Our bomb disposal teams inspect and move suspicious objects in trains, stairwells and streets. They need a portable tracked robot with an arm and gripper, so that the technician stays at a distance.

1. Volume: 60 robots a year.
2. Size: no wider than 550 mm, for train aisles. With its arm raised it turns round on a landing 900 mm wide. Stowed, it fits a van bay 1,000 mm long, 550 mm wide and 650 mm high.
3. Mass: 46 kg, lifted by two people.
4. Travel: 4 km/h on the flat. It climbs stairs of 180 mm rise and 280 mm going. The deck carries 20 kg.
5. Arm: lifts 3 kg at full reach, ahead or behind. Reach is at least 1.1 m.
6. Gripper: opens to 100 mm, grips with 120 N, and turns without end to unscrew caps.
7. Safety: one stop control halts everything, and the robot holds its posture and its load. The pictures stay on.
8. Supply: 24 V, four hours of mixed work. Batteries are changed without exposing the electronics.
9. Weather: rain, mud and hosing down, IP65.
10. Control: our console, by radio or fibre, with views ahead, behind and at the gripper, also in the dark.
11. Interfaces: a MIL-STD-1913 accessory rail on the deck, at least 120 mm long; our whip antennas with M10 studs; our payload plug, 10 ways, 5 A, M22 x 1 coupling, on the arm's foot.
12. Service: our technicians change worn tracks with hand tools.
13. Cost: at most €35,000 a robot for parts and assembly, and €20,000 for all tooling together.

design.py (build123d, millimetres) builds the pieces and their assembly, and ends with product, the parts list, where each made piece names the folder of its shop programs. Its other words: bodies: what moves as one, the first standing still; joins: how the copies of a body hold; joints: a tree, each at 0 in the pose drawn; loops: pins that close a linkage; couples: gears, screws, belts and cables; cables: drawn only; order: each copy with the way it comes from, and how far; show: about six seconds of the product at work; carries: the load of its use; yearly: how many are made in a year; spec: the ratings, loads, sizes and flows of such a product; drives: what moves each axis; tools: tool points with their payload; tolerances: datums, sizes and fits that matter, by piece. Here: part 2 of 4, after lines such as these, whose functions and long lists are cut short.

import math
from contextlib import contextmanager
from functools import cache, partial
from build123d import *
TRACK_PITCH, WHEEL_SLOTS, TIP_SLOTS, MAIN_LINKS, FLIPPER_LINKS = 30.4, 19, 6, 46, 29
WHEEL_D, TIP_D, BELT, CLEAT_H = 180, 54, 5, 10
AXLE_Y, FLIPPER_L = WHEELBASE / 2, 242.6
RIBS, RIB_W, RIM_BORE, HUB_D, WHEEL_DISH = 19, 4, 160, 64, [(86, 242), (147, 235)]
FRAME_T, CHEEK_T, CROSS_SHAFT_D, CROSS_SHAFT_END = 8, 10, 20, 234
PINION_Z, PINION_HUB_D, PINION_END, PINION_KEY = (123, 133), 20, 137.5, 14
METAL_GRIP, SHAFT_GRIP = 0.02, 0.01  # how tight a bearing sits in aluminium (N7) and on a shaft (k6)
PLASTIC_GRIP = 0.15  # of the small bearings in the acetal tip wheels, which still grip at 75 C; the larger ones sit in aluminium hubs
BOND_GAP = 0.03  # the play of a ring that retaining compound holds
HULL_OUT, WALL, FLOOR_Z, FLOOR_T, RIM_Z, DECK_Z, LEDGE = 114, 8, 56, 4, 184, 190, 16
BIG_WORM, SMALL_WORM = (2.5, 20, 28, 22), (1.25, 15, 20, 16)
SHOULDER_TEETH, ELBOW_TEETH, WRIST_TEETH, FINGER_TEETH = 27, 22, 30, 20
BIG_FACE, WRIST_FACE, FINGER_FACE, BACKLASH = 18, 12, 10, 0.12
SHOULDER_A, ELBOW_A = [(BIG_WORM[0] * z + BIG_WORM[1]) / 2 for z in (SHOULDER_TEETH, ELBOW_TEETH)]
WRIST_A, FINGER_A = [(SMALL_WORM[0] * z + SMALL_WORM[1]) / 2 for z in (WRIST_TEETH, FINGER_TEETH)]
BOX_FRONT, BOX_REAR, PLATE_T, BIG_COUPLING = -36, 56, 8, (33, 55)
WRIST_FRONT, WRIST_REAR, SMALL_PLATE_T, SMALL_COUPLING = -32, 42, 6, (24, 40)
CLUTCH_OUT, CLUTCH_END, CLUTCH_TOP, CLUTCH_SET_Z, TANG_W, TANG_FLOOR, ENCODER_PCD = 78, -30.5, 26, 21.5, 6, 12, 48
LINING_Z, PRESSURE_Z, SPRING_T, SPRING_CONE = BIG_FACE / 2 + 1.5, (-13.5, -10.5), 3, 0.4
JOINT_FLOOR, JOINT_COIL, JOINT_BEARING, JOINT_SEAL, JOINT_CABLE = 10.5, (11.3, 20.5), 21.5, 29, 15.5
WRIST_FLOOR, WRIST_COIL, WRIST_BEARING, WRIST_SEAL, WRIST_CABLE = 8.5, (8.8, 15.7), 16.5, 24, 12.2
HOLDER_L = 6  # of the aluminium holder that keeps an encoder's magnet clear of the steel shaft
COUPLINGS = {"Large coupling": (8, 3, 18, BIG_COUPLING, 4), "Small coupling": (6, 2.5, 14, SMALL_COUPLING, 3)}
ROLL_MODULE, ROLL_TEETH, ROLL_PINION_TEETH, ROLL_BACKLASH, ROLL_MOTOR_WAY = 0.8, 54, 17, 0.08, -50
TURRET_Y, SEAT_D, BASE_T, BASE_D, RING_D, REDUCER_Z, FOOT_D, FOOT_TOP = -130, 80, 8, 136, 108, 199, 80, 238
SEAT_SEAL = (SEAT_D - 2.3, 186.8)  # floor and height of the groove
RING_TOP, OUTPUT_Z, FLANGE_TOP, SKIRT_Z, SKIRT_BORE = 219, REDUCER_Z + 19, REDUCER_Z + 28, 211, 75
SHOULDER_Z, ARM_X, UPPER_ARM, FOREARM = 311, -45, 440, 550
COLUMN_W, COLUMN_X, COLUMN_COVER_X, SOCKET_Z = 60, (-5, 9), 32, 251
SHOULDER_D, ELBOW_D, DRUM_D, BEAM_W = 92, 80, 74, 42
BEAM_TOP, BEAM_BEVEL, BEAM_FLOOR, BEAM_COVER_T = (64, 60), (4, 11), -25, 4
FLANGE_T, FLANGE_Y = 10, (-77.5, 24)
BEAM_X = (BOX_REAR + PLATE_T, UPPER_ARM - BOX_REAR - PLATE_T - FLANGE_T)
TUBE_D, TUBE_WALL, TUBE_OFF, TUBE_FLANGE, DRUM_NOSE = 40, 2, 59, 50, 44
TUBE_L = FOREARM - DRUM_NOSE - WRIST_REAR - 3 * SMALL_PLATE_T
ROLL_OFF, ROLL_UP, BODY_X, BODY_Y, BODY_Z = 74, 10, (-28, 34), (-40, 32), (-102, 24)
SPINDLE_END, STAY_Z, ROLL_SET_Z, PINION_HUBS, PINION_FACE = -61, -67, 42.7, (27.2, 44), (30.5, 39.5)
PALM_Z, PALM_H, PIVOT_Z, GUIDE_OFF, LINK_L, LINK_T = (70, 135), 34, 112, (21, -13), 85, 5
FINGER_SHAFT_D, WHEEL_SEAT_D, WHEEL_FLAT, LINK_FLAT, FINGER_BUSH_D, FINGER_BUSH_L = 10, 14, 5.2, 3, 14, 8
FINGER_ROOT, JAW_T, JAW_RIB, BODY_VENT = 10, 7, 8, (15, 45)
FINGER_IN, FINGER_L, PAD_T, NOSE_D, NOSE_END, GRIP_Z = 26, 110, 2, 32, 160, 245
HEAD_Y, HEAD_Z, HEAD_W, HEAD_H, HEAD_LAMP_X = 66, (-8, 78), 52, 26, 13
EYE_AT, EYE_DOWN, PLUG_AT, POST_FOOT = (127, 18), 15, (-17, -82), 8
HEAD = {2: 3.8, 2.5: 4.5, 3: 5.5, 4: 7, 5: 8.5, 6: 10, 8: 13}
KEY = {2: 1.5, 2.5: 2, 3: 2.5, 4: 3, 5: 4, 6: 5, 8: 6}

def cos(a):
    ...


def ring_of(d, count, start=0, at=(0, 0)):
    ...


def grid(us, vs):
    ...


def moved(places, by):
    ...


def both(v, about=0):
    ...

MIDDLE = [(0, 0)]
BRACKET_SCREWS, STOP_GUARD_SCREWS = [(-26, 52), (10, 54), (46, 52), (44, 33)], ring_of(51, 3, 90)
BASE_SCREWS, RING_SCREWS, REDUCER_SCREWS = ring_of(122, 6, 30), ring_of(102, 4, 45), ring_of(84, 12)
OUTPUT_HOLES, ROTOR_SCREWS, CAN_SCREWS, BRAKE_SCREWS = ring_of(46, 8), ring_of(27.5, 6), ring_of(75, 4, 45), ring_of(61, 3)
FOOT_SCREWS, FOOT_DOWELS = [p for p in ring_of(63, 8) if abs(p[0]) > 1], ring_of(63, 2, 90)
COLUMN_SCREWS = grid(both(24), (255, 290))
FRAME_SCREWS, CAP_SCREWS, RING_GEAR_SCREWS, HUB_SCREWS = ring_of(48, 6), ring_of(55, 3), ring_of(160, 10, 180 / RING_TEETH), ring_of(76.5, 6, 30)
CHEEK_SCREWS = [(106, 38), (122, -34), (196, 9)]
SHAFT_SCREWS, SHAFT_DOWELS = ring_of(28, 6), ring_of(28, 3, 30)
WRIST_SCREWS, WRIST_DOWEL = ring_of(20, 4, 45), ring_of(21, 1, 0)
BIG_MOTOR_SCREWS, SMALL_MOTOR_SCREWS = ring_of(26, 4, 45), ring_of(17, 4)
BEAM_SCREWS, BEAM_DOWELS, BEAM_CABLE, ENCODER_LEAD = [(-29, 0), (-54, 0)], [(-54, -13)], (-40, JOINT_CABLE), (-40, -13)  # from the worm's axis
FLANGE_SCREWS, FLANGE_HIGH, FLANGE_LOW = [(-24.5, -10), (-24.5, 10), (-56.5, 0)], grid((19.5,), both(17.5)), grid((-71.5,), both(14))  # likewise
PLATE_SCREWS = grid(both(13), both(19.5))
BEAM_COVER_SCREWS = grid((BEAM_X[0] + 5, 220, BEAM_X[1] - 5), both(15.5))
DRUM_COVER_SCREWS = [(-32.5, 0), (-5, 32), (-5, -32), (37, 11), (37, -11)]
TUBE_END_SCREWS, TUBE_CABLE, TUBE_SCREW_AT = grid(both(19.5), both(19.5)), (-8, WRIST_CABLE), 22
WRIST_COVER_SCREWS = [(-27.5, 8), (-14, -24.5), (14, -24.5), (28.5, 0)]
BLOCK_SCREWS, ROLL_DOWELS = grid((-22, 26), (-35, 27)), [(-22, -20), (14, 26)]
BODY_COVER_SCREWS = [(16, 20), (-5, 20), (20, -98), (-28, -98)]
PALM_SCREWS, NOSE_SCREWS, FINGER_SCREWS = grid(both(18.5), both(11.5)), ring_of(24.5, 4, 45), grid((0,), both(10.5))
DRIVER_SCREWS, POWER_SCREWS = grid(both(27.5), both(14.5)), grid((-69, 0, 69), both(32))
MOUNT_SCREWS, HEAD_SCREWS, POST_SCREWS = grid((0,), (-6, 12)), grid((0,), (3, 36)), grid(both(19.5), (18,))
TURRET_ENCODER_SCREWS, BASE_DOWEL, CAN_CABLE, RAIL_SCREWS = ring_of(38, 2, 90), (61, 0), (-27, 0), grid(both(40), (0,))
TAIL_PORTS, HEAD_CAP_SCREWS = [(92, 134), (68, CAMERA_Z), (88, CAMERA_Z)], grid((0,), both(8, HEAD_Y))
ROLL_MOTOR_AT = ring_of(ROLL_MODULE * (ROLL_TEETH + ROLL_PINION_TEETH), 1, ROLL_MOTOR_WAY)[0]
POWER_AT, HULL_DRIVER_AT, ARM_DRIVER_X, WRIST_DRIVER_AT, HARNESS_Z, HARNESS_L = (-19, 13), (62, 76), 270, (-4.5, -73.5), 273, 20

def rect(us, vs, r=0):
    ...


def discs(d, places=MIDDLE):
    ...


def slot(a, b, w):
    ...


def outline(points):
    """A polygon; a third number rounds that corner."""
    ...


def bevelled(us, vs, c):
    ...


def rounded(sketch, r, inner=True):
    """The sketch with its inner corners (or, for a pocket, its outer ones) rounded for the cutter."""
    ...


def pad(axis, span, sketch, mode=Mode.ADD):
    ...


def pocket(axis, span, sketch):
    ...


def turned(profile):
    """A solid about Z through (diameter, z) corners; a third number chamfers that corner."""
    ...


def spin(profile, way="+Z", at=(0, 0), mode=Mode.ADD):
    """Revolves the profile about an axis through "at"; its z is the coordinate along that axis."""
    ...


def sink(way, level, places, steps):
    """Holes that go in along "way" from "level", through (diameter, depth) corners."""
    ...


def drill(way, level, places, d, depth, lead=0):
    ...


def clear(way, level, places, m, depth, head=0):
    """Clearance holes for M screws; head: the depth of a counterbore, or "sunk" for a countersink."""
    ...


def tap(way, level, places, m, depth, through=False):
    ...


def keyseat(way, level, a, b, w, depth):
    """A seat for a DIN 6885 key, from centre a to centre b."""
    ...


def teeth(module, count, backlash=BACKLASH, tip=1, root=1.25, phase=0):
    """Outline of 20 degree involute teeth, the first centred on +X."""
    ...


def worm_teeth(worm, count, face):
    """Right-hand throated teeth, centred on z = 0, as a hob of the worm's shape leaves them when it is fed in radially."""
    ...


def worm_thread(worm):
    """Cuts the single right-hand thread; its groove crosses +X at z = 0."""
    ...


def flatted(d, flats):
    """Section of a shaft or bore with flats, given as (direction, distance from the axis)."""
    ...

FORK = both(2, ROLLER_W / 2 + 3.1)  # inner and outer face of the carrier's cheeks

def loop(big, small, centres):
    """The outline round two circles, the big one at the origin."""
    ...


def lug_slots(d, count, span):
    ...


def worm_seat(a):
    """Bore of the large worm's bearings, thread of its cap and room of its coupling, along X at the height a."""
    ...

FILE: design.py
def make_worm_bracket():
    wall, front, rear = HULL_OUT - WALL - CLUTCH_OUT, BOX_FRONT, BOX_REAR
    with BuildPart() as bracket:
        pad("Z", (-24, wall), rect((front, rear), (24, SHOULDER_A + 17.5)))
        pocket("Z", (-24, LINING_Z), discs(76))
        pocket("Z", (LINING_Z, wall), discs(62))
        pocket("Z", (-24, -17), rect((front - 10, rear - 12), (0, 70)))
        worm_seat(SHOULDER_A)
        tap("-X", rear, moved(PLATE_SCREWS, (SHOULDER_A, 0)), 4, 8)
        tap("-Z", wall, BRACKET_SCREWS, 5, 10)
    return bracket.part


def big_motor_seat():
    drill("-X", BOX_REAR + PLATE_T, MIDDLE, 19, PLATE_T, lead=0.5)
    clear("+X", BOX_REAR, BIG_MOTOR_SCREWS, 3, PLATE_T, "sunk")


def make_flipper_motor_plate():
    with BuildPart() as plate:
        pad("X", (BOX_REAR, BOX_REAR + PLATE_T), rect(both(17.5), both(24), 3))
        big_motor_seat()
        clear("-X", BOX_REAR + PLATE_T, PLATE_SCREWS, 4, PLATE_T)
    return plate.part


def make_flipper_hub():
    with BuildPart() as hub:
        spin([(18, 206, 0.5), (60, 206, 0.5), (60, 214), (33.97, 214), (33.97, 225, 0.3), (30 + SHAFT_GRIP, 225), (30 + SHAFT_GRIP, CROSS_SHAFT_END, 0.5), (18, CROSS_SHAFT_END)])
        pocket("Z", (206, CROSS_SHAFT_END), rect((0, 11.8), both(3)))
        tap("-Z", 214, FRAME_SCREWS, 5, 8, through=True)
    return hub.part


def make_hub_washer():
    with BuildPart() as washer:
        spin([(0, 0), (35, 0), (35, 4.5, 0.5), (0, 4.5)])
        clear("-Z", 4.5, MIDDLE, 6, 4.5, "sunk")
    return washer.part


def belt_room():
    """What lies clear of the flipper track's lugs and guide rib."""
    return loop(WHEEL_D - 11, TIP_D - 11, FLIPPER_L)


def make_flipper_frame():
    with BuildPart() as frame:
        pad("Z", both(FRAME_T / 2), belt_room() & (discs(68) + outline([(-8, 33), (62, 72), (270, 72), (270, -72), (62, -72), (-8, -33)])))
        drill("-Z", FRAME_T / 2, MIDDLE, 34, FRAME_T, lead=0.5)
        clear("-Z", FRAME_T / 2, FRAME_SCREWS, 5, FRAME_T, "sunk")
        pocket("Z", both(FRAME_T / 2), outline([(44, 22, 8), (88, 38, 8), (88, -38, 8), (44, -22, 8)]))
        pocket("Z", both(FRAME_T / 2), outline([(98, 27, 6), (184, 19, 6), (184, -19, 6), (98, -27, 6)]) + rect((150, 216), both(4.5), 4))
        pocket("Z", both(FRAME_T / 2), slot((FLIPPER_L - 8, 0), (FLIPPER_L + 40, 0), 12.1))  # the tip axle slides here to tension the track
        tap("-X", FLIPPER_L - 8, MIDDLE, 5, FLIPPER_L - 8 - 214, through=True)
        tap("-Z", FRAME_T / 2, [(u, side * v) for u, v in CHEEK_SCREWS for side in (-1, 1)], 4, FRAME_T, through=True)
    return frame.part


def make_flipper_cheek():
    with BuildPart() as cheek:
        face = belt_room() - discs(WHEEL_D + 6) - discs(TIP_D + 6, [(FLIPPER_L, 0)]) & rect((84, FLIPPER_L - 18), both(80))
        pad("Z", (0, CHEEK_T), face)
        pad("Z", (CHEEK_T, CHEEK_T + 3), face & rect((140, FLIPPER_L), both(80)))  # raised panel over the tensioner
        pocket("Z", (0, CHEEK_T - 2.5), rounded(offset(face, -3, mode=Mode.PRIVATE) - discs(16, CHEEK_SCREWS), 3.5, False))
        pocket("Z", (0, CHEEK_T + 0.5), rounded(offset(face, -3, mode=Mode.PRIVATE) & rect((143, 184), both(80)), 3.5, False))
        clear("-Z", CHEEK_T + 3, CHEEK_SCREWS, 4, CHEEK_T + 3, 8)
    return cheek.part


def make_ribbed_wheel():
    reach = RIM_BORE / 2
    with BuildSketch() as bay:
        add(outline([(0, 0), *ring_of(WHEEL_D, 1, 0), *ring_of(WHEEL_D, 1, 360 / RIBS)]) & discs(RIM_BORE) - discs(HUB_D + 2))
        for k in (0, 1):
            add(Rot(0, 0, k * 360 / RIBS) * rect((0, reach + 5), both(RIB_W / 2)), mode=Mode.SUBTRACT)
        fillet(bay.vertices(), 3.2)
    with BuildPart() as wheel:
        spin([(62, 223, 0.5), (WHEEL_D, 223, 0.5), (WHEEL_D, 243, 1), (RIM_BORE, 243, 1), (RIM_BORE, WHEEL_DISH[1][1]), *WHEEL_DISH[::-1], (HUB_D, 242), (HUB_D, 240), (47, 240, 0.5), (47, 234), (62, 234)])
        pocket("Z", (225.5, 243), Sketch() + [Rot(0, 0, k * 360 / RIBS) * bay.sketch for k in range(RIBS)])
        lug_slots(WHEEL_D, WHEEL_SLOTS, (223, 243))
        clear("-Z", 240, CAP_SCREWS, 3, 6)
    return wheel.part


def make_idler_hub():  # the cap's screws clamp the ribbed wheel to it
    with BuildPart() as hub:
        spin([(42, 223), (61.95, 223), (61.95, 234, 0.5), (47 - METAL_GRIP, 234, 0.5), (47 - METAL_GRIP, 225), (42, 225)])
        tap("-Z", 234, CAP_SCREWS, 3, 11, through=True)
    return hub.part


def make_hub_cap():
    with BuildPart() as cap:
        spin([(0, 240), (42, 240), (42, 234), (46.9, 234, 0.4), (46.9, 240), (HUB_D - 0.6, 240), (HUB_D - 0.6, 243, 0.5), (0, 243)])
        clear("-Z", 243, CAP_SCREWS, 3, 3, "sunk")
    return cap.part


def make_tip_axle():  # z from the frame's middle plane
    with BuildPart() as axle:
        spin([(0, -15.8), (10, -15.8, 0.4), (10, -8), (15, -8), (15, -FRAME_T / 2), (12, -FRAME_T / 2), (12, 3.5, 0.3), (10, 3.5), (10, 15.8, 0.4), (0, 15.8)])
        for side, way in ((1, "-Z"), (-1, "+Z")):
            tap(way, side * 15.8, MIDDLE, 5, 10)
    return axle.part


def make_tip_spacer():
    with BuildPart() as spacer:
        spin([(10.05, 4), (18, 4), (18, 6.5), (15, 6.5), (15, 8), (10.05, 8)])
    return spacer.part


def make_tip_wheel():
    with BuildPart() as wheel:
        spin([(21, 5), (TIP_D, 5, 0.5), (TIP_D, 25, 1), (40, 25, 1), (40, 20), (26 - PLASTIC_GRIP, 20, 0.5), (26 - PLASTIC_GRIP, 8), (21, 8)])
        lug_slots(TIP_D, TIP_SLOTS, (5, 25))
    return wheel.part


# ================================================================ worm gearing, shared by flippers, arm and gripper
def worm_blank(worm):
    """Corners (diameter, z) of a worm before its thread and flat are cut."""
    module, d, length, seat = worm
    journal, collar, width, tip, end = (5.98, 9.3, 6, 5.96, seat + 15.5) if worm is SMALL_WORM else (10.01, 13.5, 8, 7.98, seat + 21.5)
    middle = [(journal, seat), (collar, seat), (collar, length / 2), (d + 2 * module, length / 2)]
    return [(0, -seat - width), (journal - 0.8, -seat - width), (journal, 0.4 - seat - width), *[(p[0], -p[1]) for p in middle], *middle[::-1],
            (journal, seat + width + 0.5), (tip, seat + width + 1), (tip, end - 0.4), (tip - 0.8, end), (0, end)]


def make_large_worm():
    with BuildPart() as worm:
        spin(worm_blank(BIG_WORM))
        worm_thread(BIG_WORM)
        pocket("Y", both(5), rect((-5, -2.98), (BIG_WORM[3] + 10, BIG_WORM[3] + 22)))
    return worm.part


def make_small_worm():
    with BuildPart() as worm:
        spin(worm_blank(SMALL_WORM))
        worm_thread(SMALL_WORM)
        pocket("Y", both(4), rect((-4, -2.48), (23.5, 32)))
    return worm.part


def keyed_bore(d, key, depth, ways=(0,)):
    return discs(d) + [Rot(0, 0, way) * rect((0, d / 2 + depth), both(key / 2)) for way in ways]


def finger_wheel_bore():  # a quarter tooth off, so that the same wheel, turned over, meshes on the worm's other side
    return flatted(WHEEL_SEAT_D, [(way + 90 / FINGER_TEETH, WHEEL_FLAT) for way in range(0, 360, 90)])


def make_worm_wheel(worm, count, face, bore):
    with BuildPart() as wheel:
        worm_teeth(worm, count, face)
        pocket("Z", both(face / 2), bore)
    return wheel.part


def make_magnet_holder():  # z from the face of the shaft, toward its inside
    with BuildPart() as holder:
        spin([(0, 2.5 - HOLDER_L), (6.1, 2.5 - HOLDER_L), (6.1, -HOLDER_L), (10, -HOLDER_L, 0.3), (10, 0), (6, 0), (6, 2.7, 0.3), (0, 2.7)])
    return holder.part


def shield(bore, hub, d, low, high):
    """Turns with the shaft, and shuts the flat cable's chamber off from the gearing."""
    with BuildPart() as disc:
        spin([(bore, low), (hub, low), (hub, high - 1), (d, high - 1), (d, high), (bore, high)])
    return disc.part


def make_cable_shield():
    return shield(30.05, 40, 58.2, BIG_FACE / 2, JOINT_COIL[0])


def make_wrist_shield():
    return shield(20.05, 28, 42.2, WRIST_FACE / 2, WRIST_COIL[0])


def worm_cap(thread, seat, inner, length):
    with BuildPart() as cap:
        spin([(0, 0), (thread, 0, 0.6), (thread, length - 1.5), (seat - 0.5, length - 1.5), (seat - 0.5, length), (inner, length), (inner, length - 1), (0, length - 1)])
        drill("+Z", 0, ring_of(thread / 2, 2), 2.8, 2)  # for the pin spanner
    return cap.part


def make_large_worm_cap():  # M28 x 1
    return worm_cap(28, 26, 20, -30 - BOX_FRONT)


def make_small_worm_cap():  # M20 x 1
    return worm_cap(20, 19, 14, -22 - WRIST_FRONT)


def coupling(bore, flat, d, span, m):
    """Screwed to the motor's shaft; the worm's flatted end plugs into it."""
    with BuildPart() as sleeve:
        spin([(0, span[0]), (d, span[0], 0.5), (d, span[1], 0.5), (0, span[1])])
        pocket("Z", span, flatted(bore, [(180, flat)]))
        tap("+X", -d / 2, [(0, span[1] - m - 1)], m, d / 2, through=True)
    return sleeve.part


def make_large_coupling():
    return coupling(*COUPLINGS["Large coupling"])


def make_small_coupling():
    return coupling(*COUPLINGS["Small coupling"])


# ================================================================ turret and column; z is the height above the ground
def make_turret_base():
    top, (d, z) = DECK_Z + BASE_T, SEAT_SEAL
    groove = [(SEAT_D - 0.04, z + 1.1), (d, z + 1.1), (d, z - 1.1), (SEAT_D - 0.04, z - 1.1)]  # for a 1.5 mm O-ring
    with BuildPart() as base:
        spin([(74, REDUCER_Z, 0.5), (96, REDUCER_Z), (96, top), (BASE_D, top, 1), (BASE_D, DECK_Z), (SEAT_D - 0.04, DECK_Z), *groove, (SEAT_D - 0.04, 182), (79.5, 182), (79.5, 127, 0.5),
              (70.05, 127, 0.5), (70.05, 160), (67, 160), (67, 172), (74, 172)])
        clear("-Z", top, BASE_SCREWS, 5, BASE_T)
        drill("-Z", top, [BASE_DOWEL], 4, BASE_T)
        tap("-Z", REDUCER_Z, REDUCER_SCREWS, 3, 6)
        clear("+Z", DECK_Z, RING_SCREWS, 3, BASE_T, "sunk")
        tap("+Z", 127, CAN_SCREWS, 2.5, 7)
    return base.part


def make_turret_ring():
    low = DECK_Z + BASE_T
    with BuildPart() as ring:
        spin([(96.05, low, 0.5), (RING_D, low), (RING_D, RING_TOP, 2), (100, RING_TOP, 0.5), (100, RING_TOP - 7), (96.05, RING_TOP - 7)])  # seat of the column's seal
        tap("+Z", low, RING_SCREWS, 3, 8)
    return ring.part


def make_rotor_cup():
    with BuildPart() as cup:
        spin([(21, 167.5), (21, 163.5), (34.5, 163.5), (34.5, 135), (39.97, 135, 0.5), (39.97, 160), (43, 160), (43, 170, 0.5), (34.03, 170, 0.4), (34.03, 167.5)])
        clear("+Z", 163.5, ROTOR_SCREWS, 3, 4)
    return cup.part


def make_can_cap():
    with BuildPart() as cap:
        spin([(24, 122), (79.5, 122, 0.5), (79.5, 127), (70, 127), (70, 128, 0.3), (24, 128)])
        clear("+Z", 122, CAN_SCREWS, 2.5, 5)
        clear("+Z", 122, BRAKE_SCREWS, 3, 6)
        tap("+Z", 122, TURRET_ENCODER_SCREWS, 3, 6, through=True)
        drill("+Z", 122, [CAN_CABLE], 9, 6)
    return cap.part


def make_column_flange():  # takes all eight screws of the reducer's output, and is piloted in its 31 mm bore
    with BuildPart() as flange:
        spin([(27, OUTPUT_Z - 1.7), (30.97, OUTPUT_Z - 1.7, 0.4), (30.97, OUTPUT_Z), (SKIRT_BORE - 0.05, OUTPUT_Z), (SKIRT_BORE - 0.05, FLANGE_TOP, 0.8), (30, FLANGE_TOP, 0.4), (30, FLANGE_TOP - 4), (27, FLANGE_TOP - 4)])
        clear("-Z", FLANGE_TOP, OUTPUT_HOLES, 4, FLANGE_TOP - OUTPUT_Z, 4.5)
        tap("-Z", FLANGE_TOP, FOOT_SCREWS, 5, FLANGE_TOP - OUTPUT_Z, through=True)
        drill("-Z", FLANGE_TOP, FOOT_DOWELS, 4, FLANGE_TOP - OUTPUT_Z)
    return flange.part


def make_cable_tube():  # shields the cable from the spinning bore and turns the encoder
    with BuildPart() as tube:
        spin([(14, 112, 0.6), (17.98, 112, 0.5), (17.98, FLANGE_TOP - 4), (30.06, FLANGE_TOP - 4, 0.4), (30.06, FLANGE_TOP), (14, FLANGE_TOP, 1)])
    return tube.part


def column_outline(grow=0):
    half = COLUMN_W / 2 + grow
    return rect(both(half), (FOOT_TOP - 1, SHOULDER_Z)) + discs(2 * half, [(0, SHOULDER_Z)])


def shaft_seat(way, level, at, depth, head=0):
    """Holes for the screws and the cable of a joint shaft, from the far side."""
    drill(way, level, [at], 14, depth, lead=1)
    clear(way, level, moved(SHAFT_SCREWS, at), 5, depth, head)


def make_column():
    low, (near, far), axis = FLANGE_TOP, COLUMN_X, (0, SHOULDER_Z)
    with BuildPart() as column:
        spin([(0, low), (SKIRT_BORE, low), (SKIRT_BORE, SKIRT_Z, 0.5), (FOOT_D, SKIRT_Z, 1), (FOOT_D, FOOT_TOP), (0, FOOT_TOP)])  # the seal runs on the skirt
        pad("X", COLUMN_X, column_outline() + rounded(rect(both(COLUMN_W / 2), (low, SHOULDER_Z)) + rect(both(FOOT_D / 2 - 3), (low, FOOT_TOP)), 5.5))
        pad("X", (ARM_X + 34, near), discs(56, [axis]))
        drill("+X", ARM_X + 34, [axis], 45.03, 3, lead=0.5)
        shaft_seat("-X", far, axis, far - ARM_X - 37)
        drill("+X", ARM_X + 37, moved(SHAFT_DOWELS, axis), 4, far - ARM_X - 37)  # through, for the reamer; under the cover
        drill("+Z", low, MIDDLE, 22, 5)
        drill("+Z", low, FOOT_DOWELS, 4, 6)
        drill("+Z", low, [(2.5, 0)], 10, 25)
        pocket("X", (-1, far), slot((0, FOOT_TOP + 10), (0, 272), 12))  # cable way
        clear("-Z", FOOT_TOP, FOOT_SCREWS, 5, FOOT_TOP - low, 5)
        tap("-X", far, COLUMN_SCREWS, 3, 8)
    return column.part


def cover_shell(wall):
    with BuildPart(mode=Mode.PRIVATE) as shell:
        pad("X", (COLUMN_X[1], COLUMN_COVER_X - wall), column_outline(-wall) - rect(both(40), (200, FOOT_TOP + 0.2 + wall)))
        fillet([e for e in shell.faces().sort_by(Axis.X)[-1].edges() if e.center().Z > FOOT_TOP + 1 + wall], 13 - wall)
    return shell.part


def make_column_cover():  # open only toward the column, on which its rim and its bosses are bedded
    start = COLUMN_X[1]
    with BuildPart() as cover:
        add(cover_shell(0))
        add(cover_shell(3), mode=Mode.SUBTRACT)
        pad("X", (start, COLUMN_COVER_X), discs(11, COLUMN_SCREWS))
        add(cover_shell(0), mode=Mode.INTERSECT)
        clear("-X", COLUMN_COVER_X, COLUMN_SCREWS, 3, COLUMN_COVER_X - start, COLUMN_COVER_X - start - 10)
        pad("X", (COLUMN_COVER_X - 3, COLUMN_COVER_X + 5), discs(21, [(0, SOCKET_Z)]))
        drill("-X", COLUMN_COVER_X + 5, [(0, SOCKET_Z)], 12.3, 8)
    return cover.part


def make_socket_cap():  # M22 x 1 on the payload socket
    with BuildPart() as cap:
        spin([(22, 0), (36, 0, 2), (36, 17, 2), (0, 17), (0, 12), (22.5, 12), (22.5, 8), (22, 8)])
    return cap.part


# ================================================================ shoulder, elbow and upper arm
# In a joint's frame z runs along the shaft toward the neighbouring link from the worm's plane, x toward the motor, y toward the worm.
def cover_screws(d):
    return [ring_of(d - 8, 1, a)[0] for a in (15, -40, -90, -140, 165)]


def joint_housing(d, a, boss):
    top, foot = a + 17.5, max(a - 69.5, 10 - d / 2)
    with BuildPart() as case:
        pad("X", (BOX_FRONT, BOX_REAR), bevelled((a - 30, top), both(17), 4) & rect((a - 5, top), both(17)))
        pad("Z", both(17), rounded(discs(d) + rect((BOX_FRONT, BOX_REAR), (5, a)), 5.5))
        pad("Z", (-19, 21), rounded(discs(d) + rect((0, BOX_REAR), (foot, a - 17)), 5.5))
        pad("Z", (21, 27), discs(d))
        pad("Z", (27, 33), discs(boss))
        seat = 58 - METAL_GRIP
        spin([(0, -19), (d - 15, -19), (d - 16, -18.5), (d - 16, JOINT_FLOOR), (58.5, JOINT_FLOOR), (58.5, JOINT_BEARING), (seat, JOINT_BEARING), (seat, JOINT_BEARING + 7), (0, JOINT_BEARING + 7)],
             mode=Mode.SUBTRACT)  # the bore of the cable's chamber leads the bearing in
        drill("-Z", 33, MIDDLE, 55, 5, lead=0.5)
        worm_seat(a)
        tap("-X", BOX_REAR, moved(BEAM_SCREWS, (a, 0)), 6, 14)
        drill("-X", BOX_REAR, moved(BEAM_DOWELS, (a, 0)), 4, 7)
        drill("-X", BOX_REAR, moved([BEAM_CABLE], (a, 0)), 8.6, 30)
        drill("-X", BOX_REAR, moved([ENCODER_LEAD], (a, 0)), 5, 30)
        tap("+Z", -19, cover_screws(d), 3, 7)
    return case.part


def make_shoulder_housing():
    return joint_housing(SHOULDER_D, SHOULDER_A, 66)


def make_elbow_housing():
    return joint_housing(ELBOW_D, ELBOW_A, ELBOW_D)


def joint_cover(d):
    with BuildPart() as cover:
        spin([(0, -23), (d, -23, 0.8), (d, -19), (d - 16.04, -19), (d - 16.04, -14, 0.4), (59.5, -14), (59.5, -10), (55 - METAL_GRIP, -10, 0.4), (55 - METAL_GRIP, -19), (49, -19), (49, -19.6),
              (18.1, -19.6), (18.1, -21), (0, -21)])
        clear("+Z", -23, cover_screws(d), 3, 4, "sunk")
        pocket("Z", (-21, -9), slot((6, 0), (d / 2 - 9.5, 0), 4.5))  # the encoder's lead
    return cover.part


def make_shoulder_cover():
    return joint_cover(SHOULDER_D)


def make_elbow_cover():
    return joint_cover(ELBOW_D)


def make_joint_shaft():
    large, (near, far) = 45 + SHAFT_GRIP, JOINT_COIL
    with BuildPart() as shaft:
        spin([(0, -7), (6.1, -7), (6.1, -10), (20, -10), (20, -19), (29.98, -19, 0.5), (29.98, near), (36, near), (36, far), (48.5, far), (48.5, JOINT_BEARING), (large, JOINT_BEARING),
              (large, 37, 0.6), (14, 37, 1), (14, near - 1), (0, near - 1)])
        tap("-Z", 37, SHAFT_SCREWS, 5, 11)
        drill("-Z", 37, SHAFT_DOWELS, 4, 7)
        for way, side in (("-X", 1), ("+X", -1)):
            keyseat(way, side * 22, (0, -BIG_FACE / 2), (0, BIG_FACE / 2), 8, 11)  # runs out beyond the wheel, so that the keys bear over its whole face
        drill("+Y", -22, [(0, (near + far) / 2)], 8.6, 22)  # the cable's window
    return shaft.part


def plate_ways(level, depth):
    """Holes for the dowel, and for the grommets of the flat cable and the encoder's lead."""
    for places, d in ((BEAM_DOWELS, 4), ([BEAM_CABLE], 10.2), ([ENCODER_LEAD], 5)):
        drill("+X", level, places, d, depth)


def make_arm_motor_plate():
    with BuildPart() as plate:
        pad("X", (BOX_REAR, BOX_REAR + PLATE_T), outline([(-70.5, -22), (17, -22), (21, -18), (21, 18), (17, 22), (-70.5, 22)]))
        big_motor_seat()
        clear("+X", BOX_REAR, BEAM_SCREWS, 6, PLATE_T)
        plate_ways(BOX_REAR, PLATE_T)
    return plate.part


def make_elbow_motor_plate():
    with BuildPart() as plate:
        pad("X", (BOX_REAR, BOX_REAR + PLATE_T), rect(FLANGE_Y, both(22), 4))
        big_motor_seat()
        clear("-X", BOX_REAR + PLATE_T, BEAM_SCREWS, 6, PLATE_T, "sunk")
        plate_ways(BOX_REAR, PLATE_T)
        clear("+X", BOX_REAR, FLANGE_HIGH, 4, PLATE_T)
        tap("+X", BOX_REAR, FLANGE_LOW, 4, PLATE_T, through=True)
    return plate.part


def make_elbow_flange():  # on the upper arm's end; the four screws at its corners are reached from outside
    low = BOX_REAR + PLATE_T
    with BuildPart() as flange:
        pad("X", (low, low + FLANGE_T), rect(FLANGE_Y, both(22), 4))
        drill("+X", low, MIDDLE, 32.5, FLANGE_T, lead=0.5)
        clear("+X", low, FLANGE_SCREWS, 6, FLANGE_T, "sunk")
        plate_ways(low, FLANGE_T)
        tap("+X", low, FLANGE_HIGH, 4, FLANGE_T, through=True)
        clear("-X", low + FLANGE_T, FLANGE_LOW, 4, FLANGE_T, 4)
    return flange.part


def make_upper_arm():
    half = BEAM_W / 2
    with BuildPart() as beam:
        for x, top, c in zip(BEAM_X, BEAM_TOP, BEAM_BEVEL):
            with BuildSketch(Plane.YZ.offset(x)):
                Polygon((BEAM_FLOOR, -half), (top - c, -half), (top, c - half), (top, half - c), (top - c, half), (BEAM_FLOOR, half), align=None)
        loft(ruled=True)
        bays = [rect(span, both(half - 2.5), 8.5) for span in ((BEAM_X[0] + 10, 216), (224, BEAM_X[1] - 10))]
        pocket("Y", (BEAM_FLOOR, 48), Sketch() + bays)
        pocket("Y", (BEAM_FLOOR, 54), rect((170, 270), both(10.5), 8.5))
        for x, way, a, side, deep in ((BEAM_X[0], "+X", SHOULDER_A, 1, 146), (BEAM_X[1], "-X", ELBOW_A, -1, 146 - FLANGE_T)):
            drill(way, x, [(a, 0)], 33, deep, lead=0.5)
            for (v, w), d in ((BEAM_CABLE, 8.6), (ENCODER_LEAD, 5)):
                drill(way, x, [(a + v, side * w)], d, 20)
        clear("+X", BEAM_X[0], moved(BEAM_SCREWS, (SHOULDER_A, 0)), 6, 12)
        drill("+X", BEAM_X[0], moved(BEAM_DOWELS, (SHOULDER_A, 0)), 4, 7)
        drill("-X", BEAM_X[1], moved(BEAM_SCREWS, (SHOULDER_A, 0)), 7, 12)  # a long key reaches the shoulder's screws through these
        tap("-X", BEAM_X[1], moved(FLANGE_SCREWS, (ELBOW_A, 0)), 6, 12, through=True)
        tap("+Y", BEAM_FLOOR, BEAM_COVER_SCREWS, 3, 7)
    return beam.part


def make_upper_arm_cover():
    with BuildPart() as cover:
        pad("Y", (BEAM_FLOOR - BEAM_COVER_T, BEAM_FLOOR), rect((BEAM_X[0] + 0.2, BEAM_X[1] - 0.2), both(BEAM_W / 2)))
        clear("+Y", BEAM_FLOOR - BEAM_COVER_T, BEAM_COVER_SCREWS, 3, BEAM_COVER_T, "sunk")
        tap("-Y", BEAM_FLOOR, moved(DRIVER_SCREWS, (ARM_DRIVER_X, 0)), 3, BEAM_COVER_T, through=True)
    return cover.part

# ================================================================ forearm; x runs from the elbow to the wrist, z outward along the elbow's shaft
def drum_outline():
    return rounded(discs(DRUM_D) + rect((0, DRUM_NOSE), both(TUBE_FLANGE / 2)), 5.5)


def make_forearm_drum():
    low, top = 34, TUBE_OFF + TUBE_FLANGE / 2
    with BuildPart() as drum:
        pad("Z", (low, top), drum_outline())
        drill("+Z", low, MIDDLE, 45.03, 3, lead=0.5)
        drill("-Z", top, MIDDLE, 56, top - 44)
        shaft_seat("-Z", 44, (0, 0), 7)
        drill("+Z", 37, SHAFT_DOWELS, 4, 7)
        drill("-X", DRUM_NOSE, [(0, TUBE_OFF)], 22, 20, lead=1)
        tap("-X", DRUM_NOSE, moved(TUBE_END_SCREWS, (0, TUBE_OFF)), 4, 9)
        tap("-Z", top, DRUM_COVER_SCREWS, 3, 7)
    return drum.part


def make_drum_cover():
    with BuildPart() as cover:
        pad("Z", (0, 3), drum_outline())
        clear("-Z", 3, DRUM_COVER_SCREWS, 3, 3, "sunk")
    return cover.part


def small_motor_seat(level, at=(0, 0), way="+Z"):
    drill(way, level, [at], 10, SMALL_PLATE_T)
    clear(way, level, moved(SMALL_MOTOR_SCREWS, at), 2, SMALL_PLATE_T, 2.5)


def make_tube_end():  # z runs into the tube
    with BuildPart() as end:
        pad("Z", (0, SMALL_PLATE_T), rect(both(TUBE_FLANGE / 2), both(TUBE_FLANGE / 2), 3))
        spin([(23, SMALL_PLATE_T), (TUBE_D - 2 * TUBE_WALL - 0.1, SMALL_PLATE_T), (TUBE_D - 2 * TUBE_WALL - 0.1, 32, 1), (23, 32)])
        drill("+Z", 0, MIDDLE, 23, SMALL_PLATE_T, lead=0.5)  # the wrist's motor and its plug draw out through this
        clear("-Z", SMALL_PLATE_T, TUBE_END_SCREWS, 4, SMALL_PLATE_T)
        for side in (-1, 1):  # the cables' ways
            way = slot(*[(share * TUBE_CABLE[0], share * side * TUBE_CABLE[1]) for share in (0.5, 1.3)], 7.5)
            pocket("Z", (0, SMALL_PLATE_T), slot(*[(share * TUBE_CABLE[0], share * side * TUBE_CABLE[1]) for share in (0.5, 0.97)], 7.5))
            pocket("Z", (SMALL_PLATE_T, 32), way & discs(TUBE_D))
        for way, side in (("-X", 1), ("+X", -1)):
            tap(way, side * 18, [(0, TUBE_SCREW_AT)], 4, 8, through=True)
    return end.part


def make_wrist_motor_plate():
    with BuildPart() as plate:
        pad("Z", (0, SMALL_PLATE_T), rect(both(TUBE_FLANGE / 2), both(TUBE_FLANGE / 2), 3))
        small_motor_seat(0)
        clear("-Z", SMALL_PLATE_T, TUBE_END_SCREWS, 4, SMALL_PLATE_T)
        for side, d in ((1, 8), (-1, 4)):
            drill("+Z", 0, [(TUBE_CABLE[0], side * TUBE_CABLE[1])], d, SMALL_PLATE_T)
    return plate.part


def tube_screws():
    return [(way, side * TUBE_D / 2, grid((0,), (TUBE_SCREW_AT - SMALL_PLATE_T, TUBE_L - TUBE_SCREW_AT + SMALL_PLATE_T))) for way, side in (("-X", 1), ("+X", -1))]


def make_forearm_tube():
    with BuildPart() as tube:
        pad("Z", (0, TUBE_L), discs(TUBE_D) - discs(TUBE_D - 2 * TUBE_WALL))
        for way, level, places in tube_screws():
            drill(way, level, places, 4.2, 5)
    return tube.part


def wrist_outline():
    return outline([(WRIST_FRONT, 14), (WRIST_FRONT, -13), (-14, -33), (14, -33), (33, -14), (33, 1, 4), (WRIST_REAR, 1), (WRIST_REAR, 29), (-17, 29)])


def make_wrist_housing():
    with BuildPart() as case:
        pad("Z", both(25), wrist_outline())
        pad("X", (WRIST_FRONT, WRIST_REAR), outline([(10, -14), (34, -14), (41, -7), (41, 7), (34, 14), (10, 14)]))
        pad("Z", both(9), outline([(WRIST_FRONT, -13), (WRIST_FRONT - 2, -7), (WRIST_FRONT - 2, 5), (WRIST_FRONT, 14)]))  # rib under the worm's cap
        pad("Z", both(25), rounded(rect((WRIST_REAR - 8, WRIST_REAR), (10, WRIST_A + TUBE_FLANGE / 2)) + rect((20, WRIST_REAR), (10, 29)), 3.5))
        pad("Z", (25, 28), discs(54))
        seat = 42 - METAL_GRIP
        spin([(0, -25), (49, -25), (48, -24.5), (48, WRIST_FLOOR), (42.5, WRIST_FLOOR), (42.5, WRIST_BEARING), (seat, WRIST_BEARING), (seat, WRIST_BEARING + 7), (0, WRIST_BEARING + 7)],
             mode=Mode.SUBTRACT)
        drill("-Z", 28, MIDDLE, 40, 5, lead=0.5)
        sink("+X", WRIST_FRONT, [(WRIST_A, 0)], [(20, 0), (20, 9.5), (19, 9.5), (19, 22 - WRIST_FRONT), (15.5, 22 - WRIST_FRONT), (15.5, WRIST_REAR - WRIST_FRONT)])
        for (v, w) in moved(TUBE_END_SCREWS, (WRIST_A, 0)):
            tap("-X", WRIST_REAR, [(v, w)], 4, 8 if v > WRIST_A else 10, through=v > WRIST_A)
        for side, d, deep in ((1, 6.5, 38), (-1, 4, 32)):
            drill("-X", WRIST_REAR, [(WRIST_A + TUBE_CABLE[0], side * TUBE_CABLE[1])], d, deep)
        tap("+Z", -25, WRIST_COVER_SCREWS, 3, 7)
    return case.part


def make_wrist_cover():
    with BuildPart() as cover:
        pad("Z", (-28, -25), wrist_outline())
        spin([(0, -25), (47.96, -25), (47.96, -22, 0.4), (31, -22), (31, -8, 0.5), (24 + BOND_GAP, -8, 0.4), (24 + BOND_GAP, -13), (20, -13), (20, -21), (18.1, -21), (18.1, -24), (0, -24)])
        clear("+Z", -28, WRIST_COVER_SCREWS, 3, 3, "sunk")
        pocket("Z", (-24, -8), slot((6, 0), (19, 0), 4.5))  # the encoder's lead
    return cover.part


def make_wrist_shaft():
    small, large, (near, far), side = 15 + SHAFT_GRIP, 30 + SHAFT_GRIP, WRIST_COIL, WRIST_FACE / 2
    with BuildPart() as shaft:
        spin([(0, -10), (6.1, -10), (6.1, -13), (small, -13, 0.4), (small, -side), (19.98, -side, 0.4), (19.98, near), (25, near), (25, far), (33.5, far), (33.5, WRIST_BEARING), (large, WRIST_BEARING),
              (large, 32, 0.5), (10, 32, 1), (10, near - 1), (0, near - 1)])
        tap("-Z", 32, WRIST_SCREWS, 4, 9)
        drill("-Z", 32, WRIST_DOWEL, 3, 6)
        keyseat("-X", 17, (0, -side), (0, side), 5, 10)
        pocket("Y", (-17, -3), slot((0, near + 1), (0, far - 3.5), 6.4))  # the cable's window; the shield covers its lower end
    return shaft.part


def make_wrist_spacer():
    with BuildPart() as spacer:
        spin([(15.05, -8), (17.5, -8), (17.5, -7.3), (24, -7.3), (24, -WRIST_FACE / 2), (15.05, -WRIST_FACE / 2)])
    return spacer.part


# ================================================================ wrist body and gripper; z runs along the roll axis, y up
def body_section(far=BODY_X[1]):
    return bevelled(BODY_X, BODY_Y, 2.5) & rect((BODY_X[0], far), BODY_Y)


def wrist_driver_screws():
    return moved(DRIVER_SCREWS, WRIST_DRIVER_AT)


def make_wrist_body():
    axis, side, lid = (-ROLL_UP, 0), BODY_X[0], BODY_X[1] - 3
    with BuildPart() as body:
        pad("Z", BODY_Z, body_section(lid))
        pad("X", (29 - ROLL_OFF, side), discs(46, [axis]))
        pocket("X", (side + 5, lid), rect((BODY_Y[0] + 3.5, BODY_Y[1] - 4.5), (BODY_Z[0] + 8, BODY_Z[1] - 8), 6.5))
        drill("+X", 29 - ROLL_OFF, [axis], 30.03, 3, lead=0.5)
        drill("-X", side + 5, [axis], 10, 19, lead=1)
        clear("-X", side + 5, moved(WRIST_SCREWS, axis), 4, 19)
        drill("+X", 32 - ROLL_OFF, moved(WRIST_DOWEL, axis), 3, 6)
        drill("-Z", BODY_Z[1], MIDDLE, 32, 9)
        drill("-Z", BODY_Z[1], [ROLL_MOTOR_AT], 23, 15)
        tap("-Z", BODY_Z[1], BLOCK_SCREWS, 3, 6)
        drill("-Z", BODY_Z[1], ROLL_DOWELS, 3, 6)
        tap("-X", lid, BODY_COVER_SCREWS, 3, 7)
        tap("-X", side + 5, wrist_driver_screws(), 3, 5, through=True)
        tap("-Y", BODY_Y[1], [PLUG_AT], 10, 4.5, through=True)
        tap("-Y", BODY_Y[1], MOUNT_SCREWS, 4, 7, through=True)
        clear("-Y", BODY_Y[1], [(0, STAY_Z)], 3, 4.5, "sunk")
    return body.part


def make_body_cover():
    with BuildPart() as cover:
        pad("Z", BODY_Z, body_section() - body_section(BODY_X[1] - 3))
        clear("-X", BODY_X[1], BODY_COVER_SCREWS, 3, 3, "sunk")
    return cover.part


def make_roll_motor_plate():
    low = BODY_Z[1]
    with BuildPart() as plate:
        pad("Z", (low, low + SMALL_PLATE_T), body_section())
        drill("+Z", low, MIDDLE, 31, SMALL_PLATE_T)
        small_motor_seat(low + SMALL_PLATE_T, ROLL_MOTOR_AT, "-Z")
        clear("+Z", low, BLOCK_SCREWS, 3, SMALL_PLATE_T)
        drill("+Z", low, ROLL_DOWELS, 3, SMALL_PLATE_T)
    return plate.part


def make_roll_housing():
    with BuildPart() as block:
        pad("Z", (30, 56), body_section())
        spin([(0, 56), (54, 56), (54, 63, 1.5), (0, 63)])
        pocket("Z", (30, 40), discs(47) + discs(19, [ROLL_MOTOR_AT]))
        drill("+Z", 40, MIDDLE, 42, 7)
        drill("+Z", 40, [ROLL_MOTOR_AT], 10, 6)  # for the pinion's outer bush
        drill("+Z", 30, ROLL_DOWELS, 3, 6)
        sink("-Z", 63, MIDDLE, [(43 + BOND_GAP, 0), (42 + BOND_GAP, 0.5), (42 + BOND_GAP, 14), (38, 14), (38, 16)])
        tap("-Y", BODY_Y[1], [(0, ROLL_SET_Z)], 5, 12, through=True)
        tap("+X", BODY_X[0], [BODY_VENT], 10, 8)  # its core hole opens into the gear chamber
        clear("-Z", 56, BLOCK_SCREWS, 3, 26, 12)
    return block.part


def make_roll_spindle():
    with BuildPart() as spindle:
        spin([(22.25, SPINDLE_END), (29, SPINDLE_END, 0.5), (29, 30), (29.98, 30), (29.98, 49), (30 + SHAFT_GRIP, 49), (30 + SHAFT_GRIP, 63), (33.5, 63), (33.5, 64), (52, 64),
              (52, PALM_Z[0], 0.5), (0, PALM_Z[0]), (0, 64), (22.25, 64)])
        small_motor_seat(PALM_Z[0], way="-Z")
        clear("+Z", 64, PALM_SCREWS, 3, 6, "sunk")
        pocket("X", both(10), rect((14, 16), (32, 48)))
        tap("-Y", 15, [(0, SPINDLE_END + 6)], 3, 5, through=True)
    return spindle.part


def make_roll_gear():
    with BuildPart() as gear:
        pad("Z", (31, 39), teeth(ROLL_MODULE, ROLL_TEETH, ROLL_BACKLASH))
        spin([(0, 39), (40, 39), (40, 46.3), (33.5, 46.3), (33.5, 49), (0, 49)])
        drill("+Z", 31, MIDDLE, 30, 18)
        tap("-Y", 20, [(0, ROLL_SET_Z)], 4, 7, through=True)
    return gear.part


def make_roll_pinion():  # runs in two bushes of its own, so the gearhead gives it torque only
    with BuildPart() as pinion:
        spin([(0, PINION_HUBS[0]), (7.97, PINION_HUBS[0], 0.3), (7.97, PINION_HUBS[1], 0.3), (0, PINION_HUBS[1])])
        pad("Z", PINION_FACE, teeth(ROLL_MODULE, ROLL_PINION_TEETH, ROLL_BACKLASH))
        pocket("Z", PINION_HUBS, flatted(6, [(0, 2.5)]))
    return pinion.part


def make_slip_ring_stay():
    with BuildPart() as stay:
        pad("Z", both(3, STAY_Z), rect(both(7), (-7, BODY_Y[1] - 4.5)))
        drill("+Z", STAY_Z - 3, MIDDLE, 8.1, 6)
        tap("-Y", BODY_Y[1] - 4.5, [(0, STAY_Z)], 3, 8)
        tap("-X", 7, [(0, STAY_Z)], 3, 4, through=True)
    return stay.part


def pivots():
    return grid(both(FINGER_A), (PIVOT_Z,)), grid(both(FINGER_A + GUIDE_OFF[0]), (PIVOT_Z + GUIDE_OFF[1],))


def make_palm():
    (rear, front), half, (driven, guided) = PALM_Z, PALM_H / 2, pivots()
    side = [(25, rear), (25, 82, 5.5), (48, 92, 5), (48, 104, 5), (31, 125), (16, front)]
    with BuildPart() as palm:
        pad("Y", both(half), outline(side + [(-p[0], *p[1:]) for p in reversed(side)]))
        for way in (-1, 1):
            pocket("X", (way * 35.7, way * 49), slot((0, 94.5), (0, 140), 9))
        sink("-Y", half, driven, [(31, 0), (30, 0.5), (30, 7), (29, 7), (29, half + FINGER_FACE / 2 + 0.5)])  # closed chambers of the worm wheels
        sink("-Z", front, MIDDLE, [(20, 0), (19, 0.5), (19, front - PIVOT_Z + 22), (15.5, front - PIVOT_Z + 22), (15.5, front - rear)])
        drill("-Y", half, driven, FINGER_BUSH_D, PALM_H)
        drill("-Y", half, guided, 5, PALM_H)
        tap("+Z", rear, PALM_SCREWS, 3, 8)
        tap("-Z", front, NOSE_SCREWS, 2.5, 7)
    return palm.part


def make_palm_cap():  # closes a wheel's chamber and carries its upper bush
    top, low = PALM_H / 2, FINGER_FACE / 2 + 0.5
    with BuildPart() as cap:
        spin([(FINGER_BUSH_D, low), (18, low), (18, top - 7), (30.05, top - 7, 0.4), (30.05, top), (FINGER_BUSH_D, top, 0.3)])
    return cap.part


def make_gripper_nose():
    front = PALM_Z[1]
    with BuildPart() as nose:
        spin([(14, front - 1), (18.95, front - 1, 0.3), (18.95, front), (NOSE_D, front), (NOSE_D, NOSE_END, 0.6), (7, NOSE_END), (7, NOSE_END - 5), (0, NOSE_END - 5), (0, front + 12), (14, front + 12)])
        clear("-Z", NOSE_END, NOSE_SCREWS, 2.5, NOSE_END - front, 5)
    return nose.part


def make_finger_shaft():  # round where it runs in its bushes and seals, square in the wheel
    end = PALM_H / 2 + 0.3
    with BuildPart() as shaft:
        pad("Z", both(end + LINK_T - 0.2), discs(FINGER_SHAFT_D - 0.03))
        pad("Z", both(FINGER_FACE / 2), flatted(WHEEL_SEAT_D - 0.05, [(way, WHEEL_FLAT - 0.02) for way in range(0, 360, 90)]))
        for side, way in ((1, "-Z"), (-1, "+Z")):
            pocket("Z", (side * end, side * 25), rect(both(6), both(6)) - rect(both(LINK_FLAT - 0.02), both(7)))
            tap(way, side * (end + LINK_T - 0.2), MIDDLE, 3, 8)
    return shaft.part


def link_bore():
    return flatted(FINGER_SHAFT_D, [(0, LINK_FLAT), (180, LINK_FLAT)])


def make_drive_link():
    with BuildPart() as link:
        pad("Z", both(LINK_T / 2), loop(17, 11, LINK_L))
        pocket("Z", both(LINK_T / 2), link_bore())
        drill("-Z", LINK_T / 2, [(LINK_L, 0)], 5, LINK_T)
    return link.part


def make_guide_link():
    with BuildPart() as link:
        pad("Z", both(4), slot((0, 0), (LINK_L, 0), 10))
        drill("-Z", 4, [(0, 0), (LINK_L, 0)], 5, 8)
    return link.part


def make_finger():  # origin on the drive link's pin, x outward
    half, (u, v), face = PALM_H / 2, GUIDE_OFF, -FINGER_IN
    with BuildPart() as finger:
        pad("Y", both(half), outline([(face, 8), (-7, -7, 4), (u - 5, v - 7, 5), (u + 7, v - 7, 5), (u + 7, 4, 5), (face + 24, 26, 8), (face + 9, FINGER_L), (face, FINGER_L)]))
        pad("X", (face, u + 8), outline([(-half, -25), (half, -25), (half, 40), (half - 3, FINGER_L - 5), (half - 8, FINGER_L), (8 - half, FINGER_L), (3 - half, FINGER_L - 5), (-half, 40)]), Mode.INTERSECT)
        for side in (-1, 1):  # a jaw plate and its middle rib are left
            pocket("Y", (side * JAW_RIB / 2, side * half), rect((face + JAW_T, u + 20), (FINGER_ROOT, FINGER_L + 10), 6.5))
        tap("-Z", FINGER_ROOT, FINGER_SCREWS, 3, FINGER_ROOT, through=True)  # grease holes of the drive link's pin
        pocket("Z", (-25, v + 7), rect((-15, u + 10), both(4.2)))
        drill("-Y", half, [(0, 0), GUIDE_OFF], 5, PALM_H)
        drill("-Z", FINGER_L, [(face + 4.5, 0)], 4.5, 5)  # socket in the tip, for a probe or blade
    return finger.part


def make_finger_pad():
    with BuildPart() as rubber:
        pad("Z", (0, PAD_T), outline([(10, -16), (40, -16), (FINGER_L - 6, -13, 3), (FINGER_L - 1, -8), (FINGER_L - 1, 8), (FINGER_L - 6, 13, 3), (40, 16), (10, 16)]))
    return rubber.part


def link_pin(grip):  # grooves for two E-clips DIN 6799 4
    half = [(4.96, grip / 2), (4, grip / 2), (4, grip / 2 + 0.75), (4.96, grip / 2 + 0.75), (4.96, grip / 2 + 2.2, 0.4), (0, grip / 2 + 2.2)]
    with BuildPart() as pin:
        spin(half + [(p[0], -p[1], *p[2:]) for p in reversed(half)])
    return pin.part


LONG_GRIP, SHORT_GRIP, ROLLER_GRIP = PALM_H + 2 * LINK_T + 0.7, PALM_H + 0.1, 2 * FORK[1] + 0.1


def make_long_pin():
    return link_pin(LONG_GRIP)


def make_short_pin():
    return link_pin(SHORT_GRIP)


def make_roller_pin():
    return link_pin(ROLLER_GRIP)


# ================================================================ camera head on the wrist body
def make_head_bracket():
    top = HEAD_Y - HEAD_H / 2
    with BuildPart() as bracket:
        pad("X", both(11), outline([(BODY_Y[1], -12), (BODY_Y[1], 22), (BODY_Y[1] + 8, 52, 4), (top, 56), (top, -4), (top - 6, -12)]))
        clear("-Y", top, MOUNT_SCREWS, 4, top - BODY_Y[1], top - BODY_Y[1] - 8)
        tap("-Y", top, HEAD_SCREWS, 4, 9)
    return bracket.part


def make_lamp_head():
    rear, front = HEAD_Z
    with BuildPart() as head:
        pad("Z", HEAD_Z, bevelled(both(HEAD_W / 2), both(HEAD_H / 2, HEAD_Y), 4))
        sink("-Z", front, grid(both(HEAD_LAMP_X), (HEAD_Y,)), [(21, 0), (20, 0.5), (20, 26), (16.5, 26), (16.5, front - rear)])
        clear("-Y", HEAD_Y + HEAD_H / 2, HEAD_SCREWS, 4, HEAD_H, 4)
        tap("-Y", HEAD_Y + HEAD_H / 2, POST_SCREWS, 3, 5)
        tap("+Z", rear, HEAD_CAP_SCREWS, 3, 5)
    return head.part


def make_lamp_head_cap():
    rear = HEAD_Z[0]
    with BuildPart() as cap:
        pad("Z", (rear - 9, rear), bevelled(both(HEAD_W / 2 + 2.5), both(HEAD_H / 2 + 2, HEAD_Y), 2))
        pocket("Z", (rear - 6, rear), slot((-HEAD_LAMP_X, HEAD_Y), (HEAD_LAMP_X, HEAD_Y), 9))
        clear("+Z", rear - 9, HEAD_CAP_SCREWS, 3, 9, 3)
        drill("+Z", rear - 9, [(-HEAD_LAMP_X, HEAD_Y)], 4.5, 4)
    return cap.part


EYE = Pos(0, *EYE_AT) * Rot(EYE_DOWN, 0, 0)


def make_camera_post():
    low = HEAD_Y + HEAD_H / 2
    with BuildPart() as post:
        pad("Y", (low, low + POST_FOOT), rect(both(23), (9, 27), 4))
        pad("Y", (low + POST_FOOT, EYE_AT[0] - 8), rect(both(10), (9, 27), 4))
        add(EYE * turned([(0, -20), (24, -20), (32, -15), (32, 12), (35, 12), (35, 18, 1), (0, 18)]))
        add(EYE * turned([(0, -20), (10, -20), (10, -15), (24.3, -15), (24.3, 18), (0, 18)]), mode=Mode.SUBTRACT)
        clear("-Y", low + POST_FOOT, POST_SCREWS, 3, POST_FOOT)
    return post.part


# ================================================================ bought parts, drawn to their catalogue sizes
PIECES, SHAPES = {}, {}


def lathed(profile):
    with BuildPart() as part:
        spin(profile)
    return part.part


def sleeve(bore, d, z0, z1):
    return lathed([(bore, z0), (d, z0), (d, z1), (bore, z1)])


def thread(male, d, pitch, z0, z1, at=(0, 0)):
    return {"male": male, "d": d, "pitch": pitch, "from": [*at, z0], "to": [*at, z1]}


def buy(name, sold_as, shape, **facts):
    if name not in PIECES:
        PIECES[name], SHAPES[name] = {"bought": sold_as, **facts}, shape
    return name


def make_screw(kind, m, length):
    tip, sunk = [(m, -length, 0.12 * m), (0, -length)], 1.12 * m - m / 2
    head, top = {"Cap": ([(0, m), (HEAD[m], m, m / 10), (HEAD[m], 0), (m, 0)], m), "Sunk": ([(0, 0), (2.24 * m, 0), (m, -sunk)], 0), "Set": ([(0, 0), (m, 0)], 0),
                 "Button": ([(0, 0.55 * m), (0.8 * m, 0.55 * m), (1.72 * m, 0.22 * m), (1.9 * m, 0.08 * m), (1.9 * m, 0), (m, 0)], 0.55 * m)}[kind]
    with BuildPart() as screw:
        spin(head + tip)
        pocket("Z", (top - 0.45 * m, top), outline(ring_of({"Cap": KEY[m], "Set": m / 2}.get(kind, 0.64 * m) / cos(30), 6)))
    return screw.part


def screw(kind, m, length):
    standard = {"Cap": "ISO4762", "Sunk": "ISO10642", "Set": "ISO4026", "Button": "ISO7380"}[kind]
    return buy(f"{kind} screw M{m}x{length}", f"{standard} M{m}x{length}", lambda: make_screw(kind, m, length), material="stainless steel 304", finish="blackened steel")


def make_nut(m, across, height):
    with BuildPart() as nut:
        pad("Z", (0, height), outline(ring_of(across / cos(30), 6)) - discs(m))
    return nut.part


def dowel(d, length):
    return buy(f"Dowel {d}x{length}", f"ISO2338 {d}x{length}", lambda: lathed([(0, 0), (d, 0, 0.4), (d, length, 0.4), (0, length)]))


def make_key(w, h, length, form):
    with BuildPart() as bar:
        pad("X", (0, h), slot((0, (w - length) / 2), (0, (length - w) / 2), w) if form == "A" else rect(both(w / 2), both(length / 2)))
    return bar.part


def key(w, h, length, form="A"):
    return buy(f"Key {w}x{h}x{length}", f"parallel key DIN 6885 {form} {w} x {h} x {length}", lambda: make_key(w, h, length, form), material="steel C45", finish="steel")


def washer(bore, d, t):
    return buy(f"Washer {bore}x{d}", f"flat washer {bore} x {d} x {t}", lambda: sleeve(bore, d, 0, t), material="stainless steel 304", finish="stainless steel")


def spacer(length):
    return buy(f"Board spacer {length}", f"spacer sleeve 3.2 x 5 x {length}", lambda: sleeve(3.2, 5, 0, length), material="PA6", finish="white plastic")


def seal(bore, d, width):
    k = min(1, (d - bore) / 10)
    profile = [(d, 0), (d, width), (d - 3 * k, width), (d - 3 * k, 1.5 * k), (bore + 2.5 * k, 1.5 * k), (bore + 2.5 * k, width - 1), (bore - 0.5, width - 1.5), (bore + k, 0)]  # the lip is drawn free, so it presses
    return buy(f"Shaft seal {bore}x{d}", f"radial shaft seal {bore} x {d} x {width}, NBR", lambda: lathed(profile), material="rubber NBR", finish="black rubber")


def outer_seal(bore, d, width):
    profile = [(bore - 0.4, 0), (bore - 0.4, width), (bore + 3, width), (bore + 3, 1.5), (d - 2.5, 1.5), (d - 2.5, width - 1), (d + 1, width - 1.5), (d - 1, 0)]
    return buy(f"Outer seal {bore}x{d}", f"radial shaft seal with outer lip {bore} x {d} x {width}, NBR on a steel case, press allowance 0.4", lambda: lathed(profile), material="rubber NBR", finish="black rubber")


def grommet(bore, d, length):
    return buy(f"Grommet {d}x{length}", f"rubber grommet sleeve {bore} x {d} x {length}", lambda: sleeve(bore, d + 0.2, 0, length), material="rubber NBR", finish="black rubber")


def bush(bore, d, length):
    return buy(f"Bush {bore}x{d}", f"sintered bronze bush {bore} x {d} x {length}", lambda: sleeve(bore + 0.02, d + 0.04, 0, length), material="sintered bronze", finish="bronze")


BEARINGS = {"625": (5, 16, 5), "726": (6, 19, 6), "6000": (10, 26, 8), "7000": (10, 26, 8), "6802": (15, 24, 5), "6806": (30, 42, 7), "6809": (45, 58, 7), "6906": (30, 47, 9), "6908": (40, 62, 12), "16006": (30, 55, 9)}


def bearing(number):
    bore, d, width = BEARINGS[number]
    race = bore + 0.32 * (d - bore)
    kind = "30 degree angular contact" if number[0] == "7" else "sealed"
    sold = f"BEARING {number}" if number in ("625", "6000", "6802") else f"{kind} ball bearing {number}, {bore} x {d} x {width}"
    facts = {"material": "bearing steel", "finish": "steel"}
    return (buy(f"Bearing {number} inner ring", sold, lambda: sleeve(bore, race, 0, width), **facts),
            buy(f"Bearing {number} outer ring", sold, lambda: lathed([(race + 0.4, 0), (d, 0, 0.3), (d, width, 0.3), (race + 0.4, width)]), **facts, grams=round(0.0045 * (d * d - race * race) * width, 1)))


def make_gearmotor(steps, pilot, shaft_d, screws, m):
    """Gearhead, motor and brake behind the face z = 0, as (diameter, length)."""
    profile, z = [(shaft_d + 0.2, -8), (shaft_d + 0.2, 2), (pilot - 0.04, 2, 0.3), (pilot - 0.04, 0)], 0
    for d, length in steps:
        profile, z = profile + [(d, z, 0.4), (d, z - length, 0.4)], z - length
    with BuildPart() as motor:
        spin(profile + [(0, z), (0, -8)])
        drill("-Z", 0, screws, m, 2.5 * m)
    return motor.part


def make_motor_shaft(d, flat, length):
    with BuildPart() as shaft:
        spin([(0, -7.9), (d - 0.02, -7.9), (d - 0.02, length, 0.4), (0, length)])
        pocket("Y", both(d), rect((-d, 0.02 - flat), (3, length)))
    return shaft.part


def make_traction_shaft():
    shoulder = PINION_Z[0] - HULL_OUT + WALL
    with BuildPart() as shaft:
        spin([(0, -7.9), (14, -7.9), (14, shoulder), (11.98, shoulder), (11.98, TRACTION_END, 0.4), (0, TRACTION_END)])
        keyseat("-X", 7, (0, shoulder), (0, TRACTION_END), 4, 3.5)  # runs out at both ends, for a square-ended key
        drill("-Z", TRACTION_END, MIDDLE, 3, 10)
    return shaft.part


TRACK_BODY, LARGE_BODY, TRACTION_END = [(42, 62), (54, 78), (44, 23)], [(32, 122), (30, 20)], PINION_END - 0.2 - HULL_OUT + WALL
WRIST_BODY, ROLL_BODY, GRIP_BODY = [(22, 84), (20, 16)], [(22, 86), (20, 16)], [(22, 67), (20, 36)]


def length_of(body):
    return sum(length for _, length in body)
